**Kick-off: computer-controlled knee prosthesis**

A gait clinic needs complete above-knee legs for research into walking. It fits each one to a single wearer and tunes it in its own workshop. We build five a year. The wearer's hip swings the leg; the knee must resist bending as a computer directs. It need not lift him.

**First wearer**
- 100 kg, left leg. A scan of his limb is supplied.
- Knee centre 510 mm ±10 above the sole of his own size 42 laced shoe.

**Strength**
- Proof loads in the style of ISO 10328: 2,940 N along the shank, and 2,000 N on a forefoot line 98 mm ahead of the knee.
- In a stumble the knee holds 200 N m against bending, anywhere from straight to 70 degrees.

**Movement**
- At least 100 degrees of bend, for sitting.
- Free swing at 400 degrees a second.
- From firm resistance to free swing in 0.2 s.
- Knee angle and shank bending read at least 40 times a second. Settings and logs pass to the laboratory's computer.
- If power or a signal fails, the knee returns by itself to firm resistance. It must never be left swinging free.

**Endurance and surroundings**
- Four hours of unbroken walking on a charge, or a 16-hour day with two hours of walking.
- Indoors, from 10 °C, with sweat and dust but no immersion. Long descents may warm the mechanism to 60 °C.

**Size and mass**
- At most 4.5 kg in all, with socket, shoe and anything worn elsewhere.
- No wider than 100 mm between knee and shoe, so that trousers pass over it.
- Anything worn off the leg stays within 110 × 90 × 55 mm, cables apart.

**Fit**
- The clinic's stock of modular parts must fit: four-sided pyramids with M8 set screws, four M6 on a 36 mm square, and an M10 foot bolt.
- Alignment adjustable by at least 5 degrees each way, above and below the knee.

Materials, processes and suppliers are open.

The designer's answer:

## What the knee must resist
The forefoot load gives 2,000 N × 98 mm = 196 N m, which straightens the knee against its stop. A stumble gives 200 N m the other way. The structure takes the first; the brake takes the second and must still vanish in swing.

## Choosing the brake and its place

| Choice | Option | At the brief's limits | Result |
|---|---|---|---|
| Brake | Friction disc, 20 mm mean radius, two faces, friction 0.3 | 200 / (2 × 0.3 × 0.02) = 16.7 kN of clamping | Too much for a small fast actuator |
| | 1 N m motor with 200:1 gears | The hip would back-drive it at 67 × 200 = 13,300 rpm | No free swing |
| | Hydraulic damper | Oil carries the load; only a valve moves | Chosen |
| Rod | One side of the piston only | Displaces 78.5 mm² × 55 mm = 4.3 ml each stroke | Needs a large reservoir |
| | Through both ends | Displaces nothing; only warming needs room | Chosen |
| Electronics | 40 mm deep box on the side bar | 43 mm inward + 69 mm outward = 112 mm | Too wide |
| | On the belt | 87 mm over the leg | Chosen |

## Damper and linkage
The upper pivot lies 35 mm from the knee axis. From 0 to 115 degrees the pivot distance falls from 228 to 173 mm, a 55 mm stroke.

A 24 mm bore and 10 mm rods leave 374 mm². The flexion relief valve opens at 23 MPa, so the damper pushes with 8.6 kN at most. The effective lever is 27.2 mm with the knee straight, the least up to 70 degrees: 8.6 × 27.2 = 234 N m. The lever then shrinks, leaving 102 N m at 105 degrees and 41 N m at the stop.

The cylinder's 3 mm wall sees about 105 MPa of hoop stress at relief. The upper eye's bush carries 8,600 / (8 × 12) = 90 MPa, and each of the two shorter lower ones 4,300 / (8 × 5.5) = 98 MPa; all are rated for 140.

The lower cap's thread hangs the 8.6 kN on the inside of the cylinder's wall. A plain 32 mm end would leave 3 mm of wall round it, with 31 MPa of pull and 113 of bending. A thread's root can treble that, to about 430 MPa, and 7075-T6 yields near 500. A 35 mm collar leaves 4.5 mm: 20 + 68 = 88 MPa, or about 260 at the root.

The dummy rod holds a sprung reservoir. Warming 27 ml of oil from 20 to 60 °C adds about 0.8 ml, and 1.2 ml is free; cooling to 10 °C takes 0.2 of the 0.54 ml in store. Check valves keep the piston's chamber at reservoir pressure, so the reservoir never sees working pressure.

## Valve, servo and loss of power
A two-lobed rotor in the hollow piston covers the ports. Its shaft runs up the rod to a small servo, so no oil pipe leaves the damper.

- **Torque:** the return spring asks for 0.04 to 0.08 N m, plus seal friction. The servo gives 0.12 N m continuously and 0.36 N m at peak.
- **Speed:** stop to free swing is 70 degrees, or 0.14 s at 500 degrees a second.
- **Failure:** the spring has 0.04 N m left at the stop, and the slack servo resists with 0.02. If the drag of seal and rotor stays below the other 0.02, the rotor returns to stiff flexion and damped extension.

The servo bracket leads the damper's force round the servo. A full hydraulic lock needs the servo powered; on its stop the valve damps firmly but lets the knee sink.

## Knee axis, stop and frame
A 12 mm hardened shaft is fixed in the bracket and turns in a sealed needle bearing in each side bar. Half the damper's force acts 8.1 mm outside the bracket's support: 4.3 kN × 8.1 mm = 35 N m, or 205 MPa.

At extension a rubber bumper yields for 4 degrees; then the bracket lies on the stop bar. At the bumper's centre 196 N m is 9.1 kN. Four 6 mm dowels carry it at about 100 MPa of shear, including the tilting moment.

Each bar is 26 × 7 mm. If the whole forefoot moment has reached the section at the lower stop dowel, it sees about 180 MPa; 7075-T6 yields near 500. Two 8 mm dowels a side, 34.5 mm apart, pass the moment to the frame base: 2.8 kN on the worse one, 56 MPa. Screws alone would let this joint work loose by slipping in their clearance holes.

## Materials and making five a year
Nothing repays tooling. Metal pieces come from plate, bar and sheet; fitted shapes are printed.

| Pieces | Material | Process and what it asks |
|---|---|---|
| Knee bracket, side bars, stop bar, frame base, mount ring, servo bracket, bearing housing, load cell | 7075-T6 | Milled; inside corners keep a cutter's radius |
| Cylinder, end caps, spring retainer | 7075-T6 | Turned; the cylinder is hard anodised |
| Piston, lid with dummy rod | 42CrMo4 | Turned, ground, chromed; rod and pilot ground in one holding |
| Pyramid plates | 42CrMo4 | Turned and milled; 2 mm root radius |
| Knee and damper shafts | Hardened shaft steel | Ground, chromed |
| Pivot pins | Stainless 420 | Turned, hardened, ground |
| Valve rotor, reservoir plunger, backup ring | Phosphor bronze | Turned; rotor lapped into the piston last |
| Coupling; valve shaft, posts, socket sleeves | Brass; stainless 303 | Turned; the coupling's spline broached |
| Socket anchor, ring nuts, magnet keeper; connector block | 6061-T6 | Turned; milled |
| Knee cover; belt clip | 5052; stainless 301 | Cut flat, bent |
| Socket, sensor holder, belt box, lid, battery cover, amplifier's tray and cover | PA12 | Sintered |
| Bumper; distal pad; thrust washers | NBR; silicone; acetal | Cut from sheet |
| Springs | Spring steel | Wound |
| Two circuit boards | FR4 | Etched, populated |

Bought parts include the foot, modular adapters, servo, bearings, bushes, seals, valve cartridges, battery and connectors. The pylon is four titanium 20 mm extensions, so another wearer's height changes in 20 mm steps.

## Sensors and wires
A ring magnet turns past a Hall sensor at the knee. Four strain gauges on a thin-walled column read shank bending. Their amplifier sits on the outer side bar, about 95 mm above them, because the bridge's signal is too small for the long cable.

One cable carries sensor supply and signals, the other the servo's supply, pulse and potentiometer. Both end in one nine-way plug at the shank. The servo lead has a loop for the damper's stroke.

## Assembly and service
1. Close valves, seals and rotor in the piston; build the cylinder round it, fill under vacuum and bleed.
2. Fit spring, servo bracket and valve drive.
3. Join bracket, bars, stop bar and base, then press in the base dowels.
4. Fit socket and load cell, hang in the damper, then add sensors and wiring.
5. Add pylon, foot and belt box; align and tune.

The damper comes out by its upper shaft and two threaded pivot pins, once the servo's lead is unsoldered from the leg socket and its cable ties are cut. The base's dowel holes are reamed with the frame screwed together, and the cotter holes with rod and bracket together. Both joints are free of play, but those pieces remain matched sets.

## Verdicts and weak spots

| Target | Verdict |
|---|---|
| Proof loads | To be tested; stresses above leave margin, but the necks of the pyramid plates and the printed socket have yet to be worked out |
| 200 N m to 70 degrees | Met by calculation with the valve shut: at least 234 N m. To be tested from the valve's stop, where it rests in stance and must first turn 10 degrees to shut, and from free swing, where it must turn 36; how far the knee bends meanwhile must be worked out |
| 100 degrees of bend | Met: 115 |
| Free swing at 400 degrees a second | To be tested; with the rotor 70 degrees from its stop the flexion ports are about three quarters open, and alone cost about 2.2 N m |
| Firm to free in 0.2 s | To be tested: 0.16 s at the servo's rated speed with a 20 ms control period, but return spring and seal will slow it |
| 40 readings a second | To be tested: 50 with a 20 ms control period |
| Settings and logs | To be tested; a host lead is fitted |
| Firm after a failure | To be tested; the spring has twice the slack servo's drag |
| 4 hours of walking | Met on estimated current by a new pack: 1,200 mAh / 230 mA = 5.2 h. Aged to 80% it gives 4.2 h, so the current must be measured |
| 16-hour day | Met on the same basis: 2 × 230 + 14 × 35 = 950 of 1,200 mAh, but the aged pack's 960 barely cover it |
| 10 to 60 °C | Met for oil volume; damping to be tested warm and at 10 °C, where the oil is about ten times as thick |
| Sweat and dust | To be tested; knee bearings and damper rods are sealed. A cover encloses the amplifier board and its plugs, a tray closes the back where the board overhangs the bar, and silicone fills the openings round the leads. Servo, coupling and return spring stand open in their bracket and need a cover, which isn't in the model yet. The amplifier's cover is as deep as the 15 mm connector block; a deeper one would make the leg wider |
| 4.5 kg | To be weighed; estimated at 3.7 to 4.0 kg |
| 100 mm width | Met by the leg itself: 87 mm; missed with the loose cables, which bow out to about 107 mm just below the knee. Clips must hold them within 100 − 43 = 57 mm of the leg's middle, with the slack tried at full bend |
| Worn unit | Met: about 94 × 81 × 46 mm over boot, switch and clip, within 110 × 90 × 55 |
| Knee height | Met: about 511 mm, within 500 to 520 |
| Modular parts, 5 degrees | Met: M8 pyramids, M6 on 36 mm, M10 foot bolt; 7 degrees each way, above and below the knee |

These weaknesses stay open. The clinic must be asked about the fading support and the fixed battery, and the plug with its cables must be cured before anyone walks on the leg:
- Support fades in deep flexion.
- The shut valve leaks: an estimated half degree a second under 60 N m. This must be measured at 60 °C, and a new rotor lapped to a closer fit if the knee sinks too fast.
- On its stop, the valve yields at an estimated 65 degrees a second under that moment. No more support is left after a failure; if the clinic doesn't call it firm, the valve's stop must move nearer the lock.
- The stress at the root of the lower cap's thread is only a rough estimate. A burst would let the wearer fall, so the cylinder needs a closer sum, with fatigue, and a pressure test before anyone walks on the leg.
- The plug reaches 78 mm behind the knee axis, its loose cables about 240 mm near the knee and 300 mm below the belt box, and both can catch. A snag could trip the wearer, so the plug must get a right-angled hood, whose room at full bend has to be checked, and the clips must also draw the cables in close to the leg.
- The battery charges in place and cannot be swapped on a walk.

The model doesn't have the plug's right-angled hood and the cable clips yet. Which way the hood turns the cables, where the clips sit and how much slack the knee needs must be worked out together, at full bend.

design.py (build123d, millimetres) builds the pieces and their assembly, and ends with product, the parts list, where each made piece names the folder of its shop programs. Its other words: bodies: what moves as one, the first standing still; joins: how the copies of a body hold; joints: a tree, each at 0 in the pose drawn; holds_by: the pair that keeps a setting, or hand, or load; lifted: off the floor for this move; stops: copies that meet at the end of a range; loops: pins that close a linkage; springs: their two ends; cables: drawn only; order: each copy with the way it comes from, and how far; show: about six seconds of the product at work; stands: false if it is held, hung or bolted down; mounted: what a wall, door or bench holds; carries: the load of its use; yearly: how many are made in a year; spec: the ratings, loads, sizes and flows of such a product; drives: what moves each axis; tolerances: datums, sizes and fits that matter, by piece. Part 1 of 4:

FILE: design.py
"""Computer-controlled above-knee prosthesis: a single-axis knee, braked by a hydraulic damper whose valve a servo sets."""
import math

from build123d import *


# ---- Pose and linkage. Thigh and shank have their origin on the knee axis: x backward, y inward, z up the limb.
KNEE_Z, SHANK_TILT, KNEE_BENT, KNEE_RANGE = 520, 10, 10, 115
LEVER, LEVER_RISE = 35, 41  # upper damper pivot on the knee bracket
PIVOT_X, PIVOT_Z = 34, -205  # lower damper pivot on the frame
PYLON_X = -3  # the pylon's axis; the damper's dummy rod passes behind it at every tilt of the adapters
VALVE_REST, VALVE_OPEN = -22, 55  # the rotor on its stop and at the end of its travel, from the middle of the flexion lock
PITCH = {2: 0.4, 2.5: 0.45, 3: 0.5, 4: 0.7, 5: 0.8, 6: 1, 8: 1.25, 10: 1.5}
CLEAR = {2: 2.4, 2.5: 2.9, 3: 3.4, 4: 4.5, 5: 5.5, 6: 6.6, 10: 11}
LEAD_IN, PLAY, PRESS, SEAL_RAMP = 0.5, 0.04, 0.03, 1.4  # a seal climbs LEAD_IN along SEAL_RAMP: 20 degrees
DOWEL_OVER, DOWEL_UNDER = 0.012, 0.01  # dowels, cotters and stop pins are m6, and are pressed into holes cut with an undersize reamer
DOWEL_SLIP = 0.04  # a piece that slides over two of them takes an oversize reamer

# ---- Modular prosthetic couplings: a four-sided pyramid on a dome, held by four M8 set screws at 10 N m; z = 0 at its root.
# A flange adapter tilts 7 degrees each way on its pyramid
PYRAMID_H, PYRAMID_NECK, PYRAMID_ANGLE, ROOT_Z, ROOT_R = 11, 11.5, 14, 0.5, 2
DOME_R, LAND_D, DOME_D, SEAT_D = 20, 21, 33, 30
CAVITY, CAVITY_R, CAVITY_TOP, GRIP_Z = 20, 3.2, 12.5, 6.5
ADAPTER_D, ADAPTER_H, ADAPTER_EDGE, ADAPTER_CAVITY, ADAPTER_CAVITY_R, FLANGE, FLANGE_T, FLANGE_R = 36, 17, 1.5, 24, 7, 48, 5, 6
FOUR_HOLE = 36  # standard four-hole face: M6 on a 36 square
PLATE_X, PLATE_Y, PLATE_TOP, PLATE_T, PLATE_R, PLATE_HOLES = 36, 45, -8, 5, 5, (26, 35)
PLATE_HOLLOW_D, PLATE_HOLLOW_H, RISER_H, RISERS = 22, 7, 20, 4
FOOT_DISC_D, FOOT_DISC_Z, FOOT_SPIGOT_D, FOOT_SPIGOT_H, FOOT_THREAD = 44, -11, 20, 19, 19  # standard M10 foot bolt

# ---- Knee
BLOCK_H, BLOCK_FRONT, BLOCK_W, HUB_R = 40, -37, 43, 14
HEEL_X, HEEL_Z = -10, -16  # the bracket's underside, which meets the bumper behind the cover
LUG_R, LUG_W, LUG_X, FORK_W, FORK_X = 8, 28, 18.2, 12.4, 17
WINDOW_X, WINDOW_Z, WINDOW_R = (-33, -17.5), (-11, 15), 4.5  # lightens the bracket
SHAFT_D, SHAFT_L, SHAFT_FLAT, SHAFT_FLAT_L, SHAFT_THREAD, SHAFT_UNDER = 12, 60, 0.5, 8, 12, 0.025  # h6 with its chrome, as the needles ask
PIN_D, PIN_FLAT_L, PIN_SCREW_Y = 8, 4, 10
RECESS_D, RECESS_Y, WASHER_D, WASHER_T = 25, 13.9, 24, 1
NEEDLE_D, NEEDLE_W, NEEDLE_SEAT = 16, 14, 15.97  # HK1214-2RS in an R6 seat, as light alloy asks
COVER_T, COVER_R, COVER_REAR, COVER_TOP, COVER_CORNER = 1.5, 8, 17, 16, 4
COVER_HOLE_AT, COVER_HOLE_D = (-15.5, 11), 2.5  # in the outer cheek
KEEPER_D, KEEPER_T, MAGNET_D, MAGNET_BORE, MAGNET_T = 14, 1.5, 16, 10, 4
KEEPER_BORE, KEEPER_SPIGOT_D, KEEPER_SPIGOT_H, KEEPER_FLAT = 5.2, 9, 1.2, 3.7
HOLDER_R, HOLDER_Y, HOLDER_ROOM, HOLDER_SCREWS = 17, (32.3, 43), 17.6, [(-16, -54), (-4, -54)]
HOLDER_FOOT, HOLDER_CLEAR_R, HOLDER_DOWEL_L = (-21.5, 1.5, -59.5, -23), 26, 18
HALL_SIZE, HALL_X = (1.5, 4, 3), -9.75

# ---- Frame
BAR_IN, BAR_OUT, BAR_FRONT, BAR_REAR, BAR_END, BAR_HEAD_R = 22, 29, -22, 4, -226, 12
BAR_SHOULDER, BAR_NECK, BAR_TOE, BAR_EAR_R, BAR_FILLET = -14, -28, 18, 11, 6
STOP_FRONT, STOP_HEEL, STOP_BOTTOM, STOP_LEDGE, STOP_BACK, STOP_SCREWS = -34, -10, -51, (-27, -39), -34, [(-15.5, -37), (-5.5, -37)]
STOP_GIVE = 4  # degrees past straight at which the bumper is home and the bracket lies flat on the stop bar
STOP_DOWELS, STOP_DOWEL_D, STOP_DOWEL_L, STOP_DOWEL_IN, STOP_DOWEL_OUT = [(-15.5, -28.5), (-15.5, -45.5)], 6, 12, 7, 5.5  # carry the toe moment
STOP_HOLLOW_X, STOP_HOLLOW_W, STOP_HOLLOW_Z, STOP_HOLLOW_R = (-19, 8), 16, -35, 5.5  # lightens the stop bar from below and behind
BUMPER_X, BUMPER_SIZE, BUMPER_R, BUMPER_ROOM = -21.5, (15, 36, 8), 3.2, 2  # room to bulge all round
BASE_TOP, BASE_DECK, BASE_REAR, BASE_NOTCH, BASE_BAY_D = -176, -210, 15, 24, 42
BASE_WINDOW_X, BASE_WINDOW_W, BASE_WINDOW_R = (-16, 8), 22, 5.5  # lightens the base
BASE_SCREWS = [(-15, -194.5), (-15, -206.5), (-2.5, -203)]
BASE_DOWELS, BASE_DOWEL_D, BASE_DOWEL_L = [(-9, -184), (-3, -218)], 8, 16  # carry the heel and toe moments: 56 MPa of shear under the forefoot's proof load
POST_D, POST_BORE, POST_H, POST_THREAD, SIDE_THREAD = 9, 5.2, 15, 11.5, 10.5
CELL_H, CELL_WALL, CELL_BAY, CELL_R = 19, 2, 24, 4.2  # inside
GAUGE_SIZE, GAUGE_Y, GROMMET_D = (0.2, 4, 8), 3, 4.5
TRUNNION_THREAD, TRUNNION_PITCH, TRUNNION_HEAD_D, TRUNNION_HEAD_T, TRUNNION_HEX, TRUNNION_HEX_H, TRUNNION_L, TRUNNION_R = 10, 1, 20, 2, 13, 5, 12.6, 0.5
PORT_AT, PORT_SIZE, PORT_SCREWS = (17, -104), (32, 15, 27), (10.5, -21)  # connector block
PORT_PANEL, PORT_PANEL_DEPTH = (-11, 11, -16, -4), 0.5  # sunk into its outer face
PORT_POCKET, PORT_POCKET_R, PORT_WIRE_D, PORT_SINK = (19.5, 11, 13), 2.6, 9, 5.5
DSUB_PITCH, DSUB_FLANGE_T, DSUB_POST_H = 25, 0.8, 6
HOOD_T, HOOD_SEAM, HOOD_SCREWS, HOOD_SINK = 14.8, 0.4, [(-8, 16), (8, 16)], 1.8
AMP_AT, AMP_SIZE, AMP_HOLES, AMP_SPACER, BOARD_T, BOARD_R = (8, -185), (22, 24), [(-8, 8.5), (-8, -4.5)], 3, 1.6, 1.5
AMP_PLUGS = {"J1": (3.5, 8.8), "J2": (-3, -9.3), "J3": (-7.6, 2)}
GUARD, GUARD_WALL, GUARD_R, GUARD_BACK_X, GUARD_BACK_T = (-11.5, 21.5, -199.5, -171), 1.5, 2, -3, 1  # the amplifier's cover, and the tray behind it
GUARD_SLOTS, GUARD_SLOT_H, GUARD_TONGUE_H = [(8.5, 14.5, -172.5), (3, 7, -199.5)], 12, 7.5  # for the leads of J1 and J2, which pass over the tray's tongues
GUARD_GAP, GUARD_GAP_H = (-9, -2, -172.5), 6  # for the leads of J3, which lie on the bar
GUARD_SCREWS, GUARD_EARS, GUARD_EAR_T = [(-14.5, -176), (12, -203)], [(-17.5, -8.5, -179, -173), (9, 15, -206, -196.5)], 3
TIE_Z, TIE_W, TIE_T = (-53.5, -59.5, -168), 3.6, 1

# ---- Damper, its inside. The cylinder has its origin on the lower pivot, the rod on the upper one.
BORE, BARREL_D, BARREL_THREAD, BARREL_PITCH, BARREL_Z, BARREL_THREAD_Z = 24, 30, 32, 1.5, (-37, 92), (-14, 46)
BARREL_COLLAR_D, BARREL_COLLAR_Z = 35, -20  # strengthens the wall round the lower cap's thread; it passes 1.3 behind the pyramid plate
CAP_THREAD, CAP_PITCH, CAP_TAPPED, CAP_CORE_D, CAP_CORE_L = 26, 1, 6.5, 24.9, 7
CAP_SEAT, CAP_FLANGE_T, CAP_RELIEF_D, CAP_RELIEF_W, CAP_BORE = 13, 1.5, 24.4, 1.5, 10.1
CAP_SPANNER_AT, CAP_SPANNER_D, CAP_SPANNER_L, GUIDE_D, GUIDE_L = 9.5, 3, 3.5, 12, 6
CORD, GLAND_W, GLAND_DEPTH, SLIDING_DEPTH, BACKUP_T = 1.5, 2.1, 1.25, 1.3, 1  # O-ring grooves, each wider by its backup rings
CAP_GLAND_Z, ROD_GLAND_Z, WIPER_Z, WIPER_D, WIPER_T = 1, 7, 11.4, 13, 2
BLEED_X, BLEED_D, BLEED_THREAD, BLEED_SEAT, BLEED_HOLE = -8.9, 2.5, 5, 6, 1.5
MOUNT_D, MOUNT_H, MOUNT_W, MOUNT_PAD, NUT_D, NUT_H, NUT_HOLES = 40, 16, 41.8, 16, 39, 5, 4
BUSH_D, BUSH_L, BUSH_FLANGE_D, BUSH_FLANGE_T = 10, 4.5, 15, 1  # wrapped bushes to ISO 3547
SPRING_D, SPRING_WIRE, SPRING_COILS, SPRING_FREE, SPRING_SEAT = 38, 2.8, 9, 165, 40
EYE_R, EYE_W, EYE_FLANGE_Z, EYE_SCREWS = 7.5, 12, (-26.5, -23), (15.8, 17.2)
CAGE_X, CAGE_Y, CAGE_BOTTOM, CAGE_SLOT, CAGE_WINDOW_Z, CAGE_WINDOW_R = 21, (-11.25, 21.25), -76, 10.5, (-63, -41), 2.6
SERVO_W, SERVO_Y, SERVO_Z, SERVO_SEAT, SERVO_TAB_T, SERVO_HOLES = 10, (-6, 16.5), (-48.5, -27), -44, 1.5, (-8.25, 18.75)
SPLINE_D, SPLINE_ROOT_D, SPLINE_TEETH, SPLINE_Z = 4, 3.5, 15, (-55, -50.5)
COUPLING_D, COUPLING_H, COUPLING_TOP, COUPLING_SOCKET, ARM_Z, ARM_ROOT = 9, 11.5, -51, 5, -60.7, 1.8
STOP_PIN_D, STOP_PIN_L, STOP_PIN_Y, STOP_PIN_IN = 2, 8, 9, 4
RETURN_WIRE, RETURN_R, RETURN_PITCH, RETURN_TURNS, RETURN_TOP, RETURN_LEG, RETURN_BEND_R, RETURN_TAIL, RETURN_FREE = 0.9, 5.25, 1, 6, -51.3, 9.5, 1.5, 3, 75
RETAINER_T, RETAINER_SPIGOT_D = 3, 32
ROD_D, ROD_BORE, ROD_L, DUMMY_L, DUMMY_END_D = 10, 3.5, 86, 73, 9.4
SPIGOT_D, SPIGOT_L, COTTER_D, COTTER_L, COTTER_Y, STEM_CLEAR = 9, 10, 4, 20, 5.2, 4
PISTON_D, PISTON_H, PISTON_LAND_D, PISTON_LAND_H, CHAMBER_D, CHAMBER_H, SPANNER_FLATS, SPANNER_L = 22.4, 38, 23.9, 6.4, 18, 18, 20, 8
LID_THREAD, LID_PITCH, LID_THREAD_L, LID_RELIEF_D, LID_RELIEF_W, LID_PILOT_D, LID_PILOT_L, LID_HEAD_T = 20, 1, 5.5, 18.6, 1.5, 20.2, 3, 6
THREAD_RELIEF_D, THREAD_RELIEF_W = 20.4, 2
SEAL_POCKET_D, SEAL_POCKET_H, BACKUP_D, BACKUP_BORE = 4.6, 2.4, 4.55, 3.05
OIL_PORT_D, OIL_PORT_Z, EXTENSION_PORT_ANGLE = 2.5, 4.6, -8
CHECK_D, CHECK_L, CHECK_AT, CHECK_HOLE, CHECK_ANGLES, RELIEF_ANGLE = 4, 8, 7.2, 2.6, (0, 180), 60
ROTOR_H, ROTOR_PLAY, LOBE_ANGLE, ROTOR_HUB_D, ROTOR_HUB_H = 16, 0.02, 45, 6, 0.9
FLEXION_NOTCH, EXTENSION_NOTCH = (0.5, 25, 0.5), (1, 40, 1.2)  # width, angle and depth of the metering grooves: each deepens evenly toward its lobe's edge
STEM_D, STEM_TOP, STEM_END_D, STEM_END_L, STEM_FLAT, STEM_FLAT_L = 3, -56.5, 2.5, 7, 0.3, 3.2
RESERVE_D, RESERVE_Z, RESERVE_FILL, RESERVE_WAY = 7, 8, 14, 4
PLUNGER_H, PLUNGER_ROOT_D, PLUNGER_GLAND_W, PLUNGER_SPIGOT_D, PLUNGER_SPIGOT_H, SPILL_D, SPILL_L, SPILL_HOLE = 5, 5, 1.7, 4.6, 3, 2.5, 6, 1.5
RESERVE_SPRING_D, RESERVE_WIRE, RESERVE_COILS, RESERVE_FREE = 6.5, 0.8, 29, 76
VENT_THREAD, VENT_PITCH, VENT_L, VENT_TAPPED, VENT_CORE_L = 8, 0.75, 5, 6, 7.5

# ---- Socket. Rows: height, front, back, half width in front, half width behind, fullness.
SOCKET_ROWS = [(50, -33, 31, 32, 32, 2), (56, -43, 37, 40, 40, 2), (66, -55, 42, 48, 48, 2), (80, -69, 48, 57, 57, 2), (100, -81, 53, 65, 65, 2.05),
               (135, -87, 58, 69, 69, 2.1), (175, -85, 62, 70, 70, 2.1), (225, -79, 69, 71, 71, 2.1), (275, -74, 81, 74, 74, 2.1),
               (315, -73, 89, 78, 78, 2.15), (350, -78, 97, 84, 84, 2.15)]
SOCKET_WALL, SOCKET_FLOOR, SLEEVE_D, SLEEVE_BORE = 4, 7, 9.5, 6.4
CUP_ROWS = [(71, -33, 33, 33, 33, 2), (74, -47, 38, 42, 42, 2), (81, -62, 43, 51, 51, 2)]  # the inside, rising from the pad's face
BRIM_Z, BRIM_TILT, BRIM_SAG, TILT_Z, FLARE_R = 308, 22, 5, 135, 10  # high on the outer side, and flared away from the skin
ANCHOR_D, ANCHOR_T, ANCHOR_HOLLOW_D, ANCHOR_HOLLOW_H, PAD_T = 62, 9, 40, 6.5, 5
SUCTION_AT, SUCTION_WAY, SUCTION_D, SUCTION_BOSS_D, SUCTION_BOSS_H, SUCTION_L = (-60, 34.5, 82), (-0.64, 0.43, -0.64), 22, 30, 6, 5.5

# ---- Foot and shoe, size 42, in the shank's coordinates
SOLE_TOP = -476
SHOE_ROWS = [(-476, -195, 79, 50, 37, 2.7), (-467, -195, 78, 50, 37, 2.7), (-458, -191, 75, 47, 37, 2.7), (-451, -179, 73, 44, 37, 2.6),
             (-446, -156, 71, 42, 37, 2.5), (-440, -129, 69, 41, 36, 2.4), (-429, -103, 66, 39, 35, 2.3), (-411, -86, 62, 35, 33, 2.3),
             (-396, -65, 59, 32, 32, 2.3), (-378, -48, 57, 30, 31, 2.3)]
LEATHER, QUARTER_T, WELT = 2.5, 1.5, 4
ROCKER = [(-215, -486), (-160, -495), (-105, -501), (-45, -507), (30, -513), (90, -513)]
COLLAR = [(-70, -386), (-46, -381), (-32, -386), (-21, -403), (-5, -417), (16, -423), (38, -421), (58, -408), (80, -402)]
QUARTER_SEAM = [(-118, -425), (-104, -443), (-76, -452), (-62, -464), (-58, -480)]
THROAT_W, EYELETS, EYELET_Y, LACE_D = 12, (-423, -415, -407, -399), 13, 2.5
BOLT_SEAT = -459

# ---- Belt box: origin in the middle of its back, z outward, y up
BOX_AT, BOX_SIZE, BOX_R, BOX_WALL, BOX_HOOD, BOX_LID_T, LID_BORDER = (168, -100, 1040), (66, 80, 36), 6, 2.5, 9, 4, 10
BOX_PILLARS, PILLAR_D, PILLAR_Z, LID_SINK, LID_SINK_D, PILOT_D = [(x, y) for x in (-28, 28) for y in (-35, 26)], 6.4, 26, 2.5, 6, 2.3
MAIN_AT, MAIN_SIZE, MAIN_HOLES, BOSS_D = (0, -4, 23.5), (49, 58), [(x, y) for x in (-21, 21) for y in (-25, 25)], 5.6
MAIN_PLUGS = {"J1": (0, 24.5), "J2": (19.5, -3), "J3": (0, -16), "J4": (19.5, 16), "J5": (19.5, 6), "J6": (13, -16)}
PACK_AT, PACK_SIZE = (-2.8, -5.2), (30, 64, 15)
BAY_PLAY, BAY_WALL, BAY_TOP, BAY_NOTCH_W, BAY_NOTCH_Z = 0.3, 1.5, 19, 8, 9  # the pack's bay; it is 1.5 higher than the pack, which may swell
BAY_COVER = (-24.3, 24.3, -35.7, 28.2)
BOOT_AT, BOOT_HOLE_D, SWITCH_AT, JACK_AT, HOST_AT = (18.5, 27.5), 10, (-7, 11), (9, 11), (12, 29)
CLIP_W, CLIP_SHEET, CLIP_BEND_R, CLIP_TOP, CLIP_SCREWS = 30, 0.8, 3.2, 38, [(-8, 33), (8, 33)]
CLIP_LEGS, CLIP_BENDS, CLIP_FREE = (11, 3.25, 15, 24, 1, 4), (50, -60, 10, -40, 80), 4  # loop, waist and hook; the hook presses on the box
SOUND_HOLES, SOUND_D = [(x, 28) for x in (-17, -13, -9)], 2

UP, DOWN = (Align.CENTER, Align.CENTER, Align.MIN), (Align.CENTER, Align.CENTER, Align.MAX)


# ---- Sizes that follow from those above
def polar(r, angle):
    return r * math.cos(math.radians(angle)), r * math.sin(math.radians(angle))


def corners(x, y):
    return [(i * x / 2, j * y / 2) for i, j in ((1, 1), (-1, 1), (-1, -1), (1, -1))]


def dome_z(d):
    """Height of the dome at diameter d, from the pyramid's root."""
    return math.sqrt(DOME_R ** 2 - (d / 2) ** 2) - math.sqrt(DOME_R ** 2 - (LAND_D / 2) ** 2)


def damper_length(bent):
    return math.dist(polar(LEVER, LEVER_RISE - bent), (PIVOT_X, PIVOT_Z))


def damper_lean(bent):
    x, z = polar(LEVER, LEVER_RISE - bent)
    return math.degrees(math.atan2(x - PIVOT_X, z - PIVOT_Z))


def stop_face_x(z):
    """The stop bar's rear face, on which the lever lies at full flexion."""
    lean = math.radians(90 + LEVER_RISE - KNEE_RANGE)
    return -z * math.tan(lean) - LUG_R / math.cos(lean)


def stop_top_z(x):
    """The stop bar's top, on which the bracket lies once the bumper is home."""
    return x * math.tan(math.radians(STOP_GIVE)) + HEEL_Z / math.cos(math.radians(STOP_GIVE))


LUG_AT = polar(LEVER, LEVER_RISE)
DOME_FOOT, MOUTH_Z = dome_z(DOME_D), dome_z(SEAT_D)
PLATE_BOTTOM = PLATE_TOP - PLATE_T
KNEE_ROOT = BLOCK_H / 2 - PLATE_BOTTOM
FRAME_ROOT = BAR_END - POST_H + PLATE_BOTTOM
CELL_TOP = FRAME_ROOT - ADAPTER_H
PYLON_ROOT = CELL_TOP - CELL_H - ADAPTER_H
FOOT_ROOT = PYLON_ROOT - RISERS * RISER_H
FOOT_TOP = FOOT_ROOT + FOOT_DISC_Z
SOCKET_BOTTOM = SOCKET_ROWS[0][0]
COVER_Y = SHAFT_L / 2 + COVER_T
BOSS_Y = BAR_OUT - NEEDLE_W
CAP_H = CAP_SEAT + CAP_FLANGE_T
COTTER_Z = CAGE_BOTTOM + SPIGOT_L / 2
PISTON_Z = CAGE_BOTTOM + SPIGOT_L - ROD_L - PISTON_H / 2
ROD_END = PISTON_H / 2 + ROD_L
STEM_L = STEM_TOP - PISTON_Z + ROTOR_H / 2
LID_SEAT = (PISTON_H - CHAMBER_H) / 2
LID_H = LID_SEAT + LID_HEAD_T
DUMMY_END = LID_H + DUMMY_L
PLUNGER_Z = RESERVE_Z + RESERVE_FILL
RESERVE_FITTED = DUMMY_END - VENT_L - PLUNGER_Z - PLUNGER_H
ROTOR_D = CHAMBER_D - ROTOR_PLAY
ROTOR_W = ROTOR_D * math.sin(math.radians(LOBE_ANGLE))
ARM_ANGLE = 90 + math.degrees(math.asin(STOP_PIN_D / STOP_PIN_Y)) - VALVE_REST
SPRING_TOP = CAGE_BOTTOM - RETAINER_T / 2
SPRING_FITTED = damper_length(KNEE_BENT) + SPRING_TOP - SPRING_SEAT
STEM_FLATS = [(STEM_END_D / 2 - STEM_FLAT, ARM_Z - STEM_TOP), (STEM_D / 2 - STEM_FLAT, PISTON_Z - STEM_TOP)]
POSTS = [(PYLON_X + x, y) for x, y in corners(*PLATE_HOLES)]
PORT_HOLES = [(PORT_AT[0] + PORT_SCREWS[1], PORT_AT[1] + s * PORT_SCREWS[0]) for s in (1, -1)]
AMP_SCREWS = [(AMP_AT[0] + x, AMP_AT[1] + z) for x, z in AMP_HOLES]
OIL_PORTS = [(turn + angle, z) for angle, z in ((0, -OIL_PORT_Z), (EXTENSION_PORT_ANGLE, OIL_PORT_Z)) for turn in (0, 180)]  # flexion below the seal, extension above
NOTCHES = [(turn, edge, z, size) for z, size in ((-OIL_PORT_Z, FLEXION_NOTCH), (OIL_PORT_Z, EXTENSION_NOTCH)) for edge in (1, -1) for turn in (0, 180)]


# ---- Sketches and features that several pieces share
def facing(point, way):
    """A place whose z points along way."""
    return Plane(point, z_dir=way).location


def radial(r, angle, z):
    return facing((*polar(r, angle), z), (*polar(1, angle), 0))


def on_side(y, points, side):
    """Places (x, z) on a side face at distance y from the middle, looking outward."""
    return [facing((x, side * y, z), (0, side, 0)) for x, z in points]


def side_plane(y):
    """Sketch plane with x backward and y up; it extrudes outward, toward -y."""
    return Plane.XZ.offset(-y)


def half_section(*points):
    """The half section of a turned piece from (diameter, z); a third number reaches the point by an arc of that radius."""
    with BuildSketch(Plane.XZ) as section:
        with BuildLine():
            for a, b in zip(points, points[1:] + points[:1]):
                if len(b) > 2:
                    RadiusArc((a[0] / 2, a[1]), (b[0] / 2, b[1]), b[2])
                else:
                    Line((a[0] / 2, a[1]), (b[0] / 2, b[1]))
        make_face()
    return section.sketch


def sleeve(d, bore, z0, z1, edge=0.3):
    """The half section of a plain ring with broken edges."""
    inner = [(bore + 2 * edge, z1), (bore, z1 - edge), (bore, z0 + edge), (bore + 2 * edge, z0)] if bore else [(0, z1), (0, z0)]
    return half_section((d - 2 * edge, z0), (d, z0 + edge), (d, z1 - edge), (d - 2 * edge, z1), *inner)


def slab(plane, x0, x1, y0, y1, r=0):
    with BuildSketch(plane) as sketch:
        with Locations(((x0 + x1) / 2, (y0 + y1) / 2)):
            RectangleRounded(x1 - x0, y1 - y0, r) if r else Rectangle(x1 - x0, y1 - y0)
    return sketch.sketch


def plate(z, x, y, r=0):
    return slab(Plane.XY.offset(z), -x / 2, x / 2, -y / 2, y / 2, r)


def nearest(shapes, *points):
    return [min(shapes, key=lambda v: math.dist((v.X, v.Y), p)) for p in points]


def tangent(point, centre, r, side):
    """Where a line from point touches a circle."""
    away = math.degrees(math.atan2(point[1] - centre[1], point[0] - centre[0]))
    x, y = polar(r, away + side * math.degrees(math.acos(r / math.dist(point, centre))))
    return centre[0] + x, centre[1] + y


def drilled(d, depth):
    Cylinder(d / 2, depth, align=DOWN, mode=Mode.SUBTRACT)


def tapped(d, depth):
    """A blind thread, with its core hole two pitches deeper."""
    drilled(d, depth)
    drilled(d - PITCH[d], depth + 2 * PITCH[d])


def lead_in(d, size=LEAD_IN):
    Cone(d / 2, d / 2 + size, size, align=DOWN, mode=Mode.SUBTRACT)


def countersunk(d, depth):
    drilled(CLEAR[d], depth)
    lead_in(CLEAR[d], (2.24 * d - CLEAR[d]) / 2)


def between(rows, count):
    """Rows at even steps, on curves through the given ones that never overshoot them."""
    steps = [math.hypot(b[0] - a[0], max(abs(v - u) for u, v in zip(a[1:5], b[1:5]))) for a, b in zip(rows, rows[1:])]
    rates = [[(v - u) / h for u, v in zip(a, b)] for a, b, h in zip(rows, rows[1:], steps)]
    slopes = [rates[0], *([2 * p * q / (p + q) if p * q > 0 else 0 for p, q in zip(a, b)] for a, b in zip(rates, rates[1:])), rates[-1]]
    for i in range(count):
        s, k = i * sum(steps) / (count - 1), 0
        while k < len(steps) - 1 and s > steps[k]:
            s, k = s - steps[k], k + 1
        t, h = s / steps[k], steps[k]
        yield [(1 + 2 * t) * (1 - t) ** 2 * a + t * (1 - t) ** 2 * h * p + t * t * (3 - 2 * t) * b + t * t * (t - 1) * h * q
               for a, b, p, q in zip(rows[k], rows[k + 1], slopes[k], slopes[k + 1])]


def oval_points(z, front, back, fore, rear, n):
    """A level outline from front to back; n is 2 for an ellipse and more for a fuller shape."""
    points = []
    for k in range(20):
        u, v = (math.copysign(abs(c) ** (2 / n), c) for c in polar(1, 18 * k))
        blend = min(max((u + 0.4) / 0.9, 0), 1)
        half = fore + (rear - fore) * blend ** 2 * (3 - 2 * blend)
        points.append(((front + back) / 2 + u * (back - front) / 2, v * half, z))
    return points


def closed_line(points):
    return Wire([Edge.make_spline(points, periodic=True, parameters=list(range(len(points) + 1)))])


def oval(*row):
    return Face(closed_line(oval_points(*row)))


def inset(rows, wall):
    """The rows of a surface that lies wall inside the given one."""
    out = []
    for k, row in enumerate(rows):
        a, b = rows[max(k - 1, 0)], rows[min(k + 1, len(rows) - 1)]
        step = [wall * math.hypot(1, (b[i] - a[i]) / (b[0] - a[0])) for i in range(1, 5)]
        out.append((row[0], row[1] + step[0], row[2] - step[1], row[3] - step[2], row[4] - step[3], row[5]))
    return out


def ovals(rows, count=16):
    return [oval(*row) for row in between(rows, count)]


def beyond(plane, curve, *closing):
    """A sketch bounded by a smooth curve and straight lines."""
    with BuildSketch(plane) as sketch:
        with BuildLine():
            Spline(*curve)
            Polyline(curve[-1], *closing, curve[0])
        make_face()
    return sketch.sketch


# ---- Socket
def socket_ring(rows, level):
    """A closed line on the surface of those rows. It is level in the cup, and tilts more and more toward the brim."""
    rows, tilt, points = list(between(rows, 300)), min(max(level - TILT_Z, 0) / (BRIM_Z - TILT_Z), 1) ** 2, []
    for k in range(20):
        side = polar(1, 18 * k)[1]
        z = level + tilt * (BRIM_SAG * side ** 2 - BRIM_TILT * side)
        a, b = next((a, b) for a, b in zip(rows, rows[1:]) if b[0] >= z)
        points.append(oval_points(*(u + (v - u) * (z - a[0]) / (b[0] - a[0]) for u, v in zip(a, b)))[k])
    return closed_line(points)


def socket_wall():
    """Three lofts: up the outside, round the flared brim, and up the inside."""
    def arc(r, first, last, steps, up=0):
        return [Vector(SOCKET_WALL - FLARE_R, BRIM_Z + up) + polar(r, first + (last - first) * k / steps) for k in range(steps + 1)]

    def skin(rows):
        return [socket_ring(rows, row[0]) for row in between([*(r for r in rows if r[0] < BRIM_Z), (BRIM_Z, *rows[-2][1:])], 16)]

    section = [*arc(FLARE_R - SOCKET_WALL, 0, 90, 5), *arc(SOCKET_WALL / 2, 270, 90, 4, FLARE_R - SOCKET_WALL / 2)[1:-1], *arc(FLARE_R, 90, 0, 9)]
    outside, inside = skin(SOCKET_ROWS), skin([*CUP_ROWS, *inset(SOCKET_ROWS, SOCKET_WALL)[4:]])
    brim = [outside[-1], *(socket_ring(inset(SOCKET_ROWS, point.X), point.Y) for point in section[1:-1]), inside[-1]]
    return Solid(Shell([Face(outside[0]), *(Shell.make_loft(rings).face() for rings in (outside, brim, inside)), Face(inside[0])]))


def make_socket():
    """Pad and valve lie flush in a smooth cup."""
    floor = SOCKET_BOTTOM + SOCKET_FLOOR
    with BuildPart() as socket:
        add(socket_wall())
        with Locations(facing(SUCTION_AT, SUCTION_WAY)):
            Cylinder(SUCTION_BOSS_D / 2, SUCTION_BOSS_H, align=DOWN)
        with Locations((0, 0, floor)):
            Cylinder(ANCHOR_D / 2 + 0.3, ANCHOR_T + PAD_T + 1, align=UP, mode=Mode.SUBTRACT)
            with Locations(*corners(FOUR_HOLE, FOUR_HOLE)):
                drilled(SLEEVE_D + 0.3, SOCKET_FLOOR)
        with Locations(facing(SUCTION_AT, SUCTION_WAY)):
            drilled(SUCTION_D + 0.4, 2 * SUCTION_BOSS_H)
    return socket.part


def make_socket_sleeve():
    with BuildPart() as piece:  # takes a screw's preload off the nylon
        revolve(sleeve(SLEEVE_D, SLEEVE_BORE, 0, SOCKET_FLOOR, 0.1), Axis.Z)
    return piece.part


def make_socket_anchor():
    with BuildPart() as anchor:
        revolve(sleeve(ANCHOR_D, 0, 0, ANCHOR_T, LEAD_IN), Axis.Z)
        Cylinder(ANCHOR_HOLLOW_D / 2, ANCHOR_HOLLOW_H, align=UP, mode=Mode.SUBTRACT)
        with Locations(*[(x, y, ANCHOR_T) for x, y in corners(FOUR_HOLE, FOUR_HOLE)]):
            drilled(6, ANCHOR_T)
    return anchor.part


def make_distal_pad():
    with BuildPart() as pad:  # cushions the limb and covers the anchor's holes
        Cylinder(ANCHOR_D / 2, PAD_T, align=UP)
    return pad.part


def make_suction_valve():
    with BuildPart() as valve:
        revolve(half_section((4, -SUCTION_L), (SUCTION_D - 2, -SUCTION_L), (SUCTION_D, 1 - SUCTION_L, -1), (SUCTION_D, 0), (28, 0), (28, 1.5), (26, 2.5), (14, 2.5), (13, 4), (0, 4), (0, 0), (4, 0)), Axis.Z)
    return valve.part


# ---- Couplings
def flank_root():
    """(r, z) of the corner that the root radius rounds."""
    return PYRAMID_NECK / 2 + ROOT_Z * math.tan(math.radians(PYRAMID_ANGLE)), ROOT_Z


def pyramid():
    """The dome, and on it the pyramid, whose four flanks run out in a radius."""
    revolve(half_section((0, DOME_FOOT), (DOME_D, DOME_FOOT), (LAND_D, 0, -DOME_R), (LAND_D, PYRAMID_H), (0, PYRAMID_H)), Axis.Z)
    with BuildSketch(Plane.XZ) as flank:
        with Locations(Location(flank_root(), -PYRAMID_ANGLE)):
            RectangleRounded(LAND_D, LAND_D, ROOT_R, align=(Align.MIN, Align.MIN))
    for turn in (0, 90, 180, 270):
        extrude(flank.sketch.rotate(Axis.Z, turn), LAND_D, both=True, mode=Mode.SUBTRACT)


def grip_places(root=0, out=0):
    """The four set screws' axes, square to the pyramid's faces and out from them by so much."""
    across, down = polar(1, PYRAMID_ANGLE)
    r = PYRAMID_NECK / 2 + GRIP_Z * down / across + out * across
    return [facing((*polar(r, a), root + GRIP_Z - out * down), (*polar(across, a), -down)) for a in (0, 90, 180, 270)]


def receiver(root, top, cavity, corner):
    """The hollow seat, the square room and the four threads that take a pyramid whose root is at root."""
    revolve(half_section((0, root + MOUTH_Z), (SEAT_D, root + MOUTH_Z), (cavity - 1, root + dome_z(cavity - 1), -DOME_R), (0, root + dome_z(cavity - 1))), Axis.Z, mode=Mode.SUBTRACT)
    extrude(plate(root + MOUTH_Z, cavity, cavity, corner), top - MOUTH_Z, mode=Mode.SUBTRACT)
    with Locations(*grip_places(root, 13)):
        drilled(8, 13)


def flange_outline(z=0):
    return plate(z, FLANGE, FLANGE, FLANGE_R)


def make_flange_adapter():
    with BuildPart() as adapter:
        extrude(flange_outline(ADAPTER_H - FLANGE_T), FLANGE_T)
        revolve(half_section((0, MOUTH_Z), (ADAPTER_D - 2 * ADAPTER_EDGE, MOUTH_Z), (ADAPTER_D, MOUTH_Z + ADAPTER_EDGE), (ADAPTER_D, ADAPTER_H - FLANGE_T - 1),
                             (ADAPTER_D + 2, ADAPTER_H - FLANGE_T, 1), (0, ADAPTER_H - FLANGE_T)), Axis.Z)
        receiver(0, ADAPTER_H, ADAPTER_CAVITY, ADAPTER_CAVITY_R)
        with Locations(*[(x, y, ADAPTER_H) for x, y in corners(FOUR_HOLE, FOUR_HOLE)]):
            drilled(CLEAR[6], FLANGE_T)
    return adapter.part


def pyramid_plate_outline():
    return plate(PLATE_BOTTOM, PLATE_X, PLATE_Y, PLATE_R)


def make_pyramid_plate():
    with BuildPart() as piece:
        extrude(pyramid_plate_outline(), PLATE_T)
        with Locations((0, 0, PLATE_TOP)):
            Cylinder(DOME_D / 2, DOME_FOOT - PLATE_TOP, align=UP)  # lifts the tilted adapter clear of the screw heads
        pyramid()
        with Locations(facing((0, 0, PLATE_BOTTOM), (0, 0, -1))):
            drilled(PLATE_HOLLOW_D, PLATE_HOLLOW_H)
        with Locations(*[(x, y, PLATE_TOP) for x, y in corners(*PLATE_HOLES)]):
            drilled(CLEAR[5], PLATE_T)
    return piece.part


def make_extension_adapter():
    mouth = MOUTH_Z - RISER_H
    with BuildPart() as adapter:
        revolve(half_section((0, mouth), (DOME_D - 0.6, mouth), (DOME_D, mouth + 0.3), (DOME_D, DOME_FOOT), (0, DOME_FOOT)), Axis.Z)
        pyramid()
        receiver(-RISER_H, CAVITY_TOP, CAVITY, CAVITY_R)
    return adapter.part


def make_foot_adapter():
    end = FOOT_DISC_Z - FOOT_SPIGOT_H
    with BuildPart() as adapter:
        revolve(half_section((0, end), (FOOT_SPIGOT_D - 2, end), (FOOT_SPIGOT_D, end + 1), (FOOT_SPIGOT_D, FOOT_DISC_Z), (FOOT_DISC_D, FOOT_DISC_Z),
                             (FOOT_DISC_D, DOME_FOOT - 1), (FOOT_DISC_D - 2, DOME_FOOT), (0, DOME_FOOT)), Axis.Z)
        pyramid()
        with Locations(facing((0, 0, end), (0, 0, -1))):
            tapped(10, FOOT_THREAD)
    return adapter.part


# ---- Knee
def bracket_outline(y=0):
    top, lug_front = BLOCK_H / 2, (LUG_AT[0] - LUG_R, LUG_AT[1])
    under = polar(LUG_R, LEVER_RISE - 90)
    lug_under = (LUG_AT[0] + under[0], LUG_AT[1] + under[1])
    armpit = polar(HUB_R, LEVER_RISE - math.degrees(math.asin(LUG_R / HUB_R)))
    chin = tangent((HEEL_X, HEEL_Z), (0, 0), HUB_R, 1)
    with BuildSketch(side_plane(y)) as outline:
        with BuildLine():
            Polyline(lug_front, (lug_front[0], top), (BLOCK_FRONT, top), (BLOCK_FRONT, HEEL_Z), (HEEL_X, HEEL_Z), chin)
            RadiusArc(chin, armpit, -HUB_R)
            Line(armpit, lug_under)
            ThreePointArc(lug_under, (LUG_AT[0], LUG_AT[1] + LUG_R), lug_front)
        make_face()
        fillet(nearest(outline.vertices(), armpit), WINDOW_R)
    return outline.sketch


def bracket_window(y=0):
    return slab(side_plane(y), *WINDOW_X, *WINDOW_Z, WINDOW_R)


def make_knee_bracket():
    with BuildPart() as bracket:
        extrude(bracket_outline(), BLOCK_W / 2, both=True)
        extrude(bracket_window(), BLOCK_W / 2, both=True, mode=Mode.SUBTRACT)
        for x, y0, y1 in ((LUG_X, -BLOCK_W, -LUG_W / 2), (FORK_X, -FORK_W / 2, FORK_W / 2), (LUG_X, LUG_W / 2, BLOCK_W)):
            extrude(slab(Plane.XY, x, 2 * LEVER, y0, y1), BLOCK_H, mode=Mode.SUBTRACT)
        for side in (1, -1):
            with Locations(*on_side(BLOCK_W / 2, [(0, 0)], side)):
                drilled(RECESS_D, BLOCK_W / 2 - RECESS_Y)
            for y, at, d in ((RECESS_Y, (0, 0), SHAFT_D), (LUG_W / 2, LUG_AT, PIN_D)):
                with Locations(*on_side(y, [at], side)):
                    drilled(d, y)
                    lead_in(d)
        with Locations(*[(x, y, BLOCK_H / 2) for x, y in corners(*PLATE_HOLES)]):
            tapped(5, 9)
        with Locations((0, 0, BLOCK_H / 2)):
            drilled(5, BLOCK_H / 2)
        with Locations(pin_screw_place(LUG_R)):
            drilled(3, LUG_R)
    return bracket.part


def pin_screw_place(r):
    return facing((LUG_AT[0] + r, PIN_SCREW_Y, LUG_AT[1]), (1, 0, 0))


def keeper_plane():
    """On the cover's inner side. The keeper's flat looks along its x, and lies square to the Hall sensor in the middle of the knee's range."""
    x, z = polar(1, KNEE_RANGE / 2)
    return Plane((0, COVER_Y, 0), x_dir=(x, 0, z), z_dir=(0, 1, 0))


def flatted(plane, d, flat):
    """A circle with a flat toward +x."""
    with BuildSketch(plane) as sketch:
        Circle(d / 2)
        with Locations((flat, 0)):
            Rectangle(d, d, align=(Align.MIN, Align.CENTER), mode=Mode.SUBTRACT)
    return sketch.sketch


def keeper_seat(plane):
    return flatted(plane, KEEPER_SPIGOT_D + 0.2, KEEPER_FLAT + 0.1)


def make_knee_cover():
    with BuildPart() as cover:
        extrude(slab(Plane.XY, BLOCK_FRONT - COVER_T, 2 * COVER_REAR, -COVER_Y, COVER_Y, COVER_R + COVER_T), BLOCK_H / 2, both=True)
        extrude(slab(Plane.XY, BLOCK_FRONT, 3 * COVER_REAR, -SHAFT_L / 2, SHAFT_L / 2, COVER_R), BLOCK_H / 2, both=True, mode=Mode.SUBTRACT)
        extrude(slab(side_plane(0), 2 * BLOCK_FRONT, COVER_REAR, -BLOCK_H / 2, COVER_TOP, COVER_CORNER), COVER_Y + 1, both=True, mode=Mode.INTERSECT)
        with Locations(*on_side(COVER_Y, [(0, 0)], 1)):
            drilled(CLEAR[5], 2 * COVER_Y)
        with Locations(*on_side(COVER_Y, [COVER_HOLE_AT], -1)):
            drilled(COVER_HOLE_D, COVER_T)
        extrude(keeper_seat(keeper_plane()), -COVER_T, mode=Mode.SUBTRACT)
    return cover.part


def make_knee_shaft():
    with BuildPart() as shaft:
        revolve(sleeve(SHAFT_D - SHAFT_UNDER, 0, -SHAFT_L / 2, SHAFT_L / 2, LEAD_IN), Axis.Z)
        with Locations(*[facing((0, 0, s * SHAFT_L / 2), (0, 0, s)) for s in (1, -1)]):
            tapped(5, SHAFT_THREAD)
        with Locations((0, SHAFT_D - SHAFT_FLAT, 0)):
            Box(SHAFT_D, SHAFT_D, SHAFT_FLAT_L, mode=Mode.SUBTRACT)
    return shaft.part


def make_damper_shaft():
    with BuildPart() as shaft:
        revolve(sleeve(PIN_D - PLAY, 0, -LUG_W / 2, LUG_W / 2, LEAD_IN), Axis.Z)
        with Locations((PIN_D - SHAFT_FLAT, 0, -PIN_SCREW_Y)):
            Box(PIN_D, PIN_D, PIN_FLAT_L, mode=Mode.SUBTRACT)
    return shaft.part


def make_thrust_washer():
    with BuildPart() as washer:
        Cylinder(WASHER_D / 2, WASHER_T, align=UP)
        Hole(SHAFT_D / 2 + 0.2)
    return washer.part


def make_magnet_keeper():
    top = KEEPER_T + MAGNET_T
    with BuildPart() as keeper:  # one flat clocks it in the cover, and the magnet on it
        revolve(half_section((KEEPER_BORE, -KEEPER_SPIGOT_H), (KEEPER_SPIGOT_D - 0.6, -KEEPER_SPIGOT_H), (KEEPER_SPIGOT_D, 0.3 - KEEPER_SPIGOT_H), (KEEPER_SPIGOT_D, 0), (KEEPER_D, 0),
                             (KEEPER_D, KEEPER_T), (MAGNET_BORE - 0.1, KEEPER_T), (MAGNET_BORE - 0.1, top - 0.3), (MAGNET_BORE - 0.7, top), (KEEPER_BORE, top)), Axis.Z)
        extrude(slab(Plane.XY, KEEPER_FLAT, KEEPER_D, -KEEPER_D, KEEPER_D), top, both=True, mode=Mode.SUBTRACT)
    return keeper.part


def make_ring_magnet():
    with BuildPart() as magnet:
        Cylinder(MAGNET_D / 2, MAGNET_T, align=UP)
        extrude(flatted(Plane.XY, MAGNET_BORE, KEEPER_FLAT + 0.05), MAGNET_T, mode=Mode.SUBTRACT)
    return magnet.part


def make_sensor_holder():
    inner, outer = HOLDER_Y
    (x0, z), (x1, _) = HOLDER_SCREWS
    with BuildPart() as holder:  # located by the inner stop dowels
        with BuildSketch(side_plane(outer)):
            Circle(HOLDER_R)
            Polygon((x0 - 5, z), (x1 + 5, z), (10, -10), (-HOLDER_R, 0), align=None)
        extrude(amount=outer - inner)
        extrude(slab(side_plane(outer), *HOLDER_FOOT, 3), outer - BAR_OUT)
        with Locations(*on_side(inner, [(0, 0)], 1)):
            drilled(2 * HOLDER_CLEAR_R, inner - BAR_OUT)  # the cover turns here
        with Locations(*on_side(outer, STOP_DOWELS, 1)):
            drilled(STOP_DOWEL_D, outer - BAR_OUT)
        with Locations(*on_side(-inner, [(0, 0)], -1)):
            drilled(HOLDER_ROOM, outer - inner - 2)
        extrude(slab(side_plane(inner), HALL_X - HALL_SIZE[0] / 2, -7, -4, 2.5), -5.2, mode=Mode.SUBTRACT)
        extrude(slab(side_plane(inner), -2 * HOLDER_R, -7, -13, -2.5), -7.5, mode=Mode.SUBTRACT)
        with Locations(*on_side(outer, HOLDER_SCREWS, 1)):
            drilled(CLEAR[3], outer - BAR_OUT)
            drilled(6.2, outer - BAR_OUT - 4)
    return holder.part


# ---- Frame
def bar_outline(y=0):
    pivot, ear_top = (PIVOT_X, PIVOT_Z), PIVOT_Z + BAR_EAR_R
    brow, nape = tangent((BAR_FRONT, BAR_SHOULDER), (0, 0), BAR_HEAD_R, -1), tangent((BAR_REAR, BAR_NECK), (0, 0), BAR_HEAD_R, 1)
    ear_under = tangent((BAR_TOE, BAR_END), pivot, BAR_EAR_R, 1)
    with BuildSketch(side_plane(y)) as outline:
        with BuildLine():
            Polyline(brow, (BAR_FRONT, BAR_SHOULDER), (BAR_FRONT, BAR_END), (BAR_TOE, BAR_END), ear_under)
            ThreePointArc(ear_under, (PIVOT_X + BAR_EAR_R, PIVOT_Z), (PIVOT_X, ear_top))
            Polyline((PIVOT_X, ear_top), (BAR_REAR, ear_top), (BAR_REAR, BAR_NECK), nape)
            ThreePointArc(nape, (0, BAR_HEAD_R), brow)
        make_face()
        fillet(nearest(outline.vertices(), (BAR_REAR, ear_top), (BAR_REAR, BAR_NECK), (BAR_FRONT, BAR_SHOULDER), (BAR_TOE, BAR_END)), BAR_FILLET)
    return outline.sketch


def bar_threads(side):
    """(size, places) of the threads that carry the sensor on the inner bar, and connector and amplifier on the outer."""
    return [(3, HOLDER_SCREWS)] if side > 0 else [(3, PORT_HOLES), (2, AMP_SCREWS + GUARD_SCREWS)]


def stop_dowel_depth(side):
    return BAR_OUT - BAR_IN if side > 0 else STOP_DOWEL_OUT


def side_bar(side):
    thick = BAR_OUT - BAR_IN
    with BuildPart() as bar:
        extrude(bar_outline(side * (BAR_IN + BAR_OUT) / 2), thick / 2, both=True)
        with Locations(*on_side(BAR_OUT, [(0, 0)], side)):
            Cylinder(BAR_HEAD_R - LEAD_IN, NEEDLE_W, align=DOWN)
            drilled(NEEDLE_SEAT, NEEDLE_W)
            lead_in(NEEDLE_SEAT)
        with Locations(*on_side(BAR_OUT, [(PIVOT_X, PIVOT_Z)], side)):
            drilled(TRUNNION_THREAD, thick)
        for d, points in ((4, STOP_SCREWS), (5, BASE_SCREWS)):
            with Locations(*on_side(BAR_OUT, points, side)):
                countersunk(d, thick)
        for d, points in bar_threads(side):
            with Locations(*on_side(BAR_OUT, points, side)):
                drilled(d, thick)
        with Locations(*on_side(BAR_OUT, BASE_DOWELS, side)):
            drilled(BASE_DOWEL_D - DOWEL_UNDER, thick)
            lead_in(BASE_DOWEL_D, 0.3)
        with Locations(*on_side(-BAR_IN, STOP_DOWELS, -side)):
            drilled(STOP_DOWEL_D + DOWEL_SLIP, stop_dowel_depth(side))
            lead_in(STOP_DOWEL_D, 0.3)
    return bar.part


def make_outer_side_bar():
    return side_bar(-1)


def make_inner_side_bar():
    return side_bar(1)


def stop_outline(y=0):
    ledge, rear = stop_face_x(HEEL_Z), stop_face_x(STOP_BACK)
    with BuildSketch(side_plane(y)) as outline:
        Polygon((STOP_FRONT, stop_top_z(STOP_FRONT)), (STOP_FRONT, STOP_LEDGE[0]), (BAR_FRONT, STOP_LEDGE[1]), (BAR_FRONT, STOP_BOTTOM), (STOP_HEEL, STOP_BOTTOM), (rear, STOP_SCREWS[1][1] - 3),
                (rear, STOP_BACK), (stop_face_x(stop_top_z(ledge)), stop_top_z(ledge)), align=None)
        fillet(nearest(outline.vertices(), (BAR_FRONT, STOP_LEDGE[1])), BAR_FILLET)
    return outline.sketch


def bumper_outline(z, play=0):
    x, y = BUMPER_SIZE[0] / 2 + play, BUMPER_SIZE[1] / 2 + play
    return slab(Plane.XY.offset(z), BUMPER_X - x, BUMPER_X + x, -y, y, BUMPER_R + play)


def stop_hollow():
    return slab(Plane.XY.offset(STOP_HOLLOW_Z), *STOP_HOLLOW_X, -STOP_HOLLOW_W / 2, STOP_HOLLOW_W / 2, STOP_HOLLOW_R)

def make_stop_bar():
    with BuildPart() as bar:
        extrude(stop_outline(), BAR_IN, both=True)
        extrude(bumper_outline(HEEL_Z - BUMPER_SIZE[2], BUMPER_ROOM), BUMPER_SIZE[2], mode=Mode.SUBTRACT)
        extrude(stop_hollow(), STOP_BOTTOM - STOP_HOLLOW_Z, mode=Mode.SUBTRACT)
        with Locations(*on_side(BAR_IN, STOP_SCREWS, 1), *on_side(BAR_IN, STOP_SCREWS, -1)):
            tapped(4, SIDE_THREAD)
        with Locations(*on_side(BAR_IN, STOP_DOWELS, 1)):
            drilled(STOP_DOWEL_D - DOWEL_UNDER, 2 * BAR_IN)
    return bar.part


def make_bumper():
    """Takes about 80 N m and 2.8 J before it is home."""
    with BuildPart() as bumper:
        extrude(plate(0, *BUMPER_SIZE[:2], BUMPER_R), BUMPER_SIZE[2])
    return bumper.part


def base_outline(y=0):
    with BuildSketch(side_plane(y)) as outline:
        Polygon((BAR_FRONT, BASE_TOP), (BAR_FRONT, BAR_END), (BASE_REAR, BAR_END), (BASE_REAR, BASE_DECK), (BAR_REAR, BASE_DECK), (BAR_REAR, BASE_TOP), align=None)
        fillet(nearest(outline.vertices(), (BAR_REAR, BASE_DECK)), BAR_FILLET)
    return outline.sketch


def base_window():
    return slab(Plane.XY.offset(BAR_END), *BASE_WINDOW_X, -BASE_WINDOW_W / 2, BASE_WINDOW_W / 2, BASE_WINDOW_R)


def make_frame_base():
    """A deck with a cheek along each side bar."""
    with BuildPart() as base:
        extrude(base_outline(), BAR_IN, both=True)
        extrude(plate(BASE_DECK, 4 * BAR_IN, BASE_NOTCH), BASE_TOP - BASE_DECK, mode=Mode.SUBTRACT)
        extrude(base_window(), BASE_DECK - BAR_END, mode=Mode.SUBTRACT)
        with Locations((PIVOT_X, 0, BASE_DECK)):
            drilled(BASE_BAY_D, BASE_DECK - BAR_END)
        with Locations(*[facing((x, y, BAR_END), (0, 0, -1)) for x, y in POSTS]):
            tapped(5, POST_THREAD)
        for d, points in ((5, BASE_SCREWS), (BASE_DOWEL_D - DOWEL_UNDER, BASE_DOWELS)):
            with Locations(*on_side(BAR_IN, points, 1)):
                drilled(d, 2 * BAR_IN)
        with Locations(*on_side(BAR_IN, BASE_DOWELS, 1), *on_side(BAR_IN, BASE_DOWELS, -1)):
            lead_in(BASE_DOWEL_D, 0.3)
    return base.part


def make_post():
    with BuildPart() as post:
        revolve(sleeve(POST_D, POST_BORE, 0, POST_H, 0.2), Axis.Z)
    return post.part


def cell_room(z=0):
    inside = FLANGE - 2 * CELL_WALL
    with BuildSketch(Plane.XY.offset(z)) as room:
        Rectangle(inside, CELL_BAY)
        Rectangle(CELL_BAY, inside)
        fillet(room.vertices(), CELL_R)
    return room.sketch


def make_load_cell():
    with BuildPart() as cell:  # a thin-walled column; gauges on its front and rear walls read the bending of the shank
        extrude(flange_outline(), CELL_H)
        extrude(cell_room(), CELL_H, mode=Mode.SUBTRACT)
        with Locations(*[(x, y, CELL_H) for x, y in corners(FOUR_HOLE, FOUR_HOLE)]):
            drilled(6, CELL_H)
        with Locations(cell_lead_place()):
            drilled(GROMMET_D, CELL_WALL + 1)
    return cell.part


def cell_lead_place():
    return facing((0, FLANGE / 2, CELL_H / 2), (0, 1, 0))


def make_pivot_pin():
    thick = BAR_OUT - BAR_IN
    with BuildPart() as pin:
        revolve(half_section((0, -TRUNNION_L), (PIN_D - PLAY - 1, -TRUNNION_L), (PIN_D - PLAY, 0.5 - TRUNNION_L), (PIN_D - PLAY, 0.2 - thick), (TRUNNION_THREAD - 1.4, 0.2 - thick),
                             (TRUNNION_THREAD, 0.9 - thick), (TRUNNION_THREAD, -1.5), (TRUNNION_THREAD - 1.4, -1.5), (TRUNNION_THREAD - 1.4, 0),
                             (TRUNNION_HEAD_D, 0), (TRUNNION_HEAD_D, TRUNNION_HEAD_T), (0, TRUNNION_HEAD_T)), Axis.Z)
        extrude(hexagon(TRUNNION_HEAD_T, TRUNNION_HEX), TRUNNION_HEX_H)
        fillet(pin.edges().filter_by(GeomType.LINE).filter_by_position(Axis.Z, TRUNNION_HEAD_T, TRUNNION_HEAD_T), TRUNNION_R)
    return pin.part


def hexagon(z, flats):
    with BuildSketch(Plane.XY.offset(z)) as sketch:
        RegularPolygon(flats / 2, 6, major_radius=False)
    return sketch.sketch


def port_screw_places():
    return on_side(PORT_SIZE[1] / 2, [(s * PORT_SCREWS[0], PORT_SCREWS[1]) for s in (1, -1)], 1)


def port_panel():
    return slab(side_plane(PORT_SIZE[1] / 2), *PORT_PANEL, PORT_POCKET_R)


def make_connector_block():
    with BuildPart() as block:
        extrude(plate(0, *PORT_SIZE[:2], 1.5), -PORT_SIZE[2])
        extrude(plate(0, *PORT_POCKET[:2], PORT_POCKET_R), -PORT_POCKET[2], mode=Mode.SUBTRACT)
        extrude(port_panel(), PORT_PANEL_DEPTH, mode=Mode.SUBTRACT)
        drilled(PORT_WIRE_D, PORT_SIZE[2])
        with Locations((DSUB_PITCH / 2, 0), (-DSUB_PITCH / 2, 0)):
            tapped(3, 7)
        with Locations(*port_screw_places()):
            drilled(CLEAR[3], PORT_SIZE[1])
            drilled(6, PORT_SINK)
    return block.part


def circuit_board(size, holes, d):
    with BuildPart() as board:
        extrude(plate(0, *size, BOARD_R), BOARD_T)
        with Locations(*holes):
            Hole(d / 2)
    return board.part


def make_amplifier_board():
    return circuit_board(AMP_SIZE, AMP_HOLES, 2.2)


def guard_outline(less=0):
    x0, x1, z0, z1 = GUARD
    return slab(side_plane(-BAR_OUT), x0 + less, x1 - less, z0 + less, z1 - less, GUARD_R - less)


def guard_slot(x0, x1, z, play=0):
    """Through the cover's upper or lower wall."""
    return slab(side_plane(-BAR_OUT), x0 + play, x1 - play, z, z + GUARD_WALL)


def make_amplifier_tray():
    """Closes the cover's back where the board overhangs the bar. Its tongues fill the cover's slots up to the leads."""
    with BuildPart() as tray:
        extrude(guard_outline(), GUARD_BACK_T)
        extrude(slab(side_plane(-BAR_OUT), GUARD[0], GUARD_BACK_X, *GUARD[2:]), GUARD_BACK_T, mode=Mode.SUBTRACT)
        for slot in GUARD_SLOTS:
            extrude(guard_slot(*slot, 0.15), GUARD_TONGUE_H)
        with Locations(*on_side(BAR_OUT + GUARD_BACK_T, AMP_SCREWS, -1)):
            drilled(CLEAR[2], GUARD_BACK_T)
    return tray.part


def make_amplifier_cover():
    """As deep as the connector block, so that the leg grows no wider."""
    deep = PORT_SIZE[1]
    with BuildPart() as cover:
        extrude(guard_outline(), deep)
        fillet(cover.edges().group_by(Axis.Y)[0], 1)
        for ear in GUARD_EARS:
            extrude(slab(side_plane(-BAR_OUT), *ear, GUARD_R), GUARD_EAR_T)
        extrude(guard_outline(GUARD_WALL), deep - GUARD_WALL, mode=Mode.SUBTRACT)
        extrude(slab(side_plane(-BAR_OUT), GUARD_BACK_X - 0.2, GUARD[1], *GUARD[2:]), GUARD_BACK_T, mode=Mode.SUBTRACT)
        for slot in GUARD_SLOTS:
            extrude(guard_slot(*slot), GUARD_SLOT_H, mode=Mode.SUBTRACT)
        extrude(guard_slot(*GUARD_GAP), GUARD_GAP_H, mode=Mode.SUBTRACT)
        with Locations(*on_side(BAR_OUT + GUARD_EAR_T, GUARD_SCREWS, -1)):
            drilled(CLEAR[2], GUARD_EAR_T)
    return cover.part
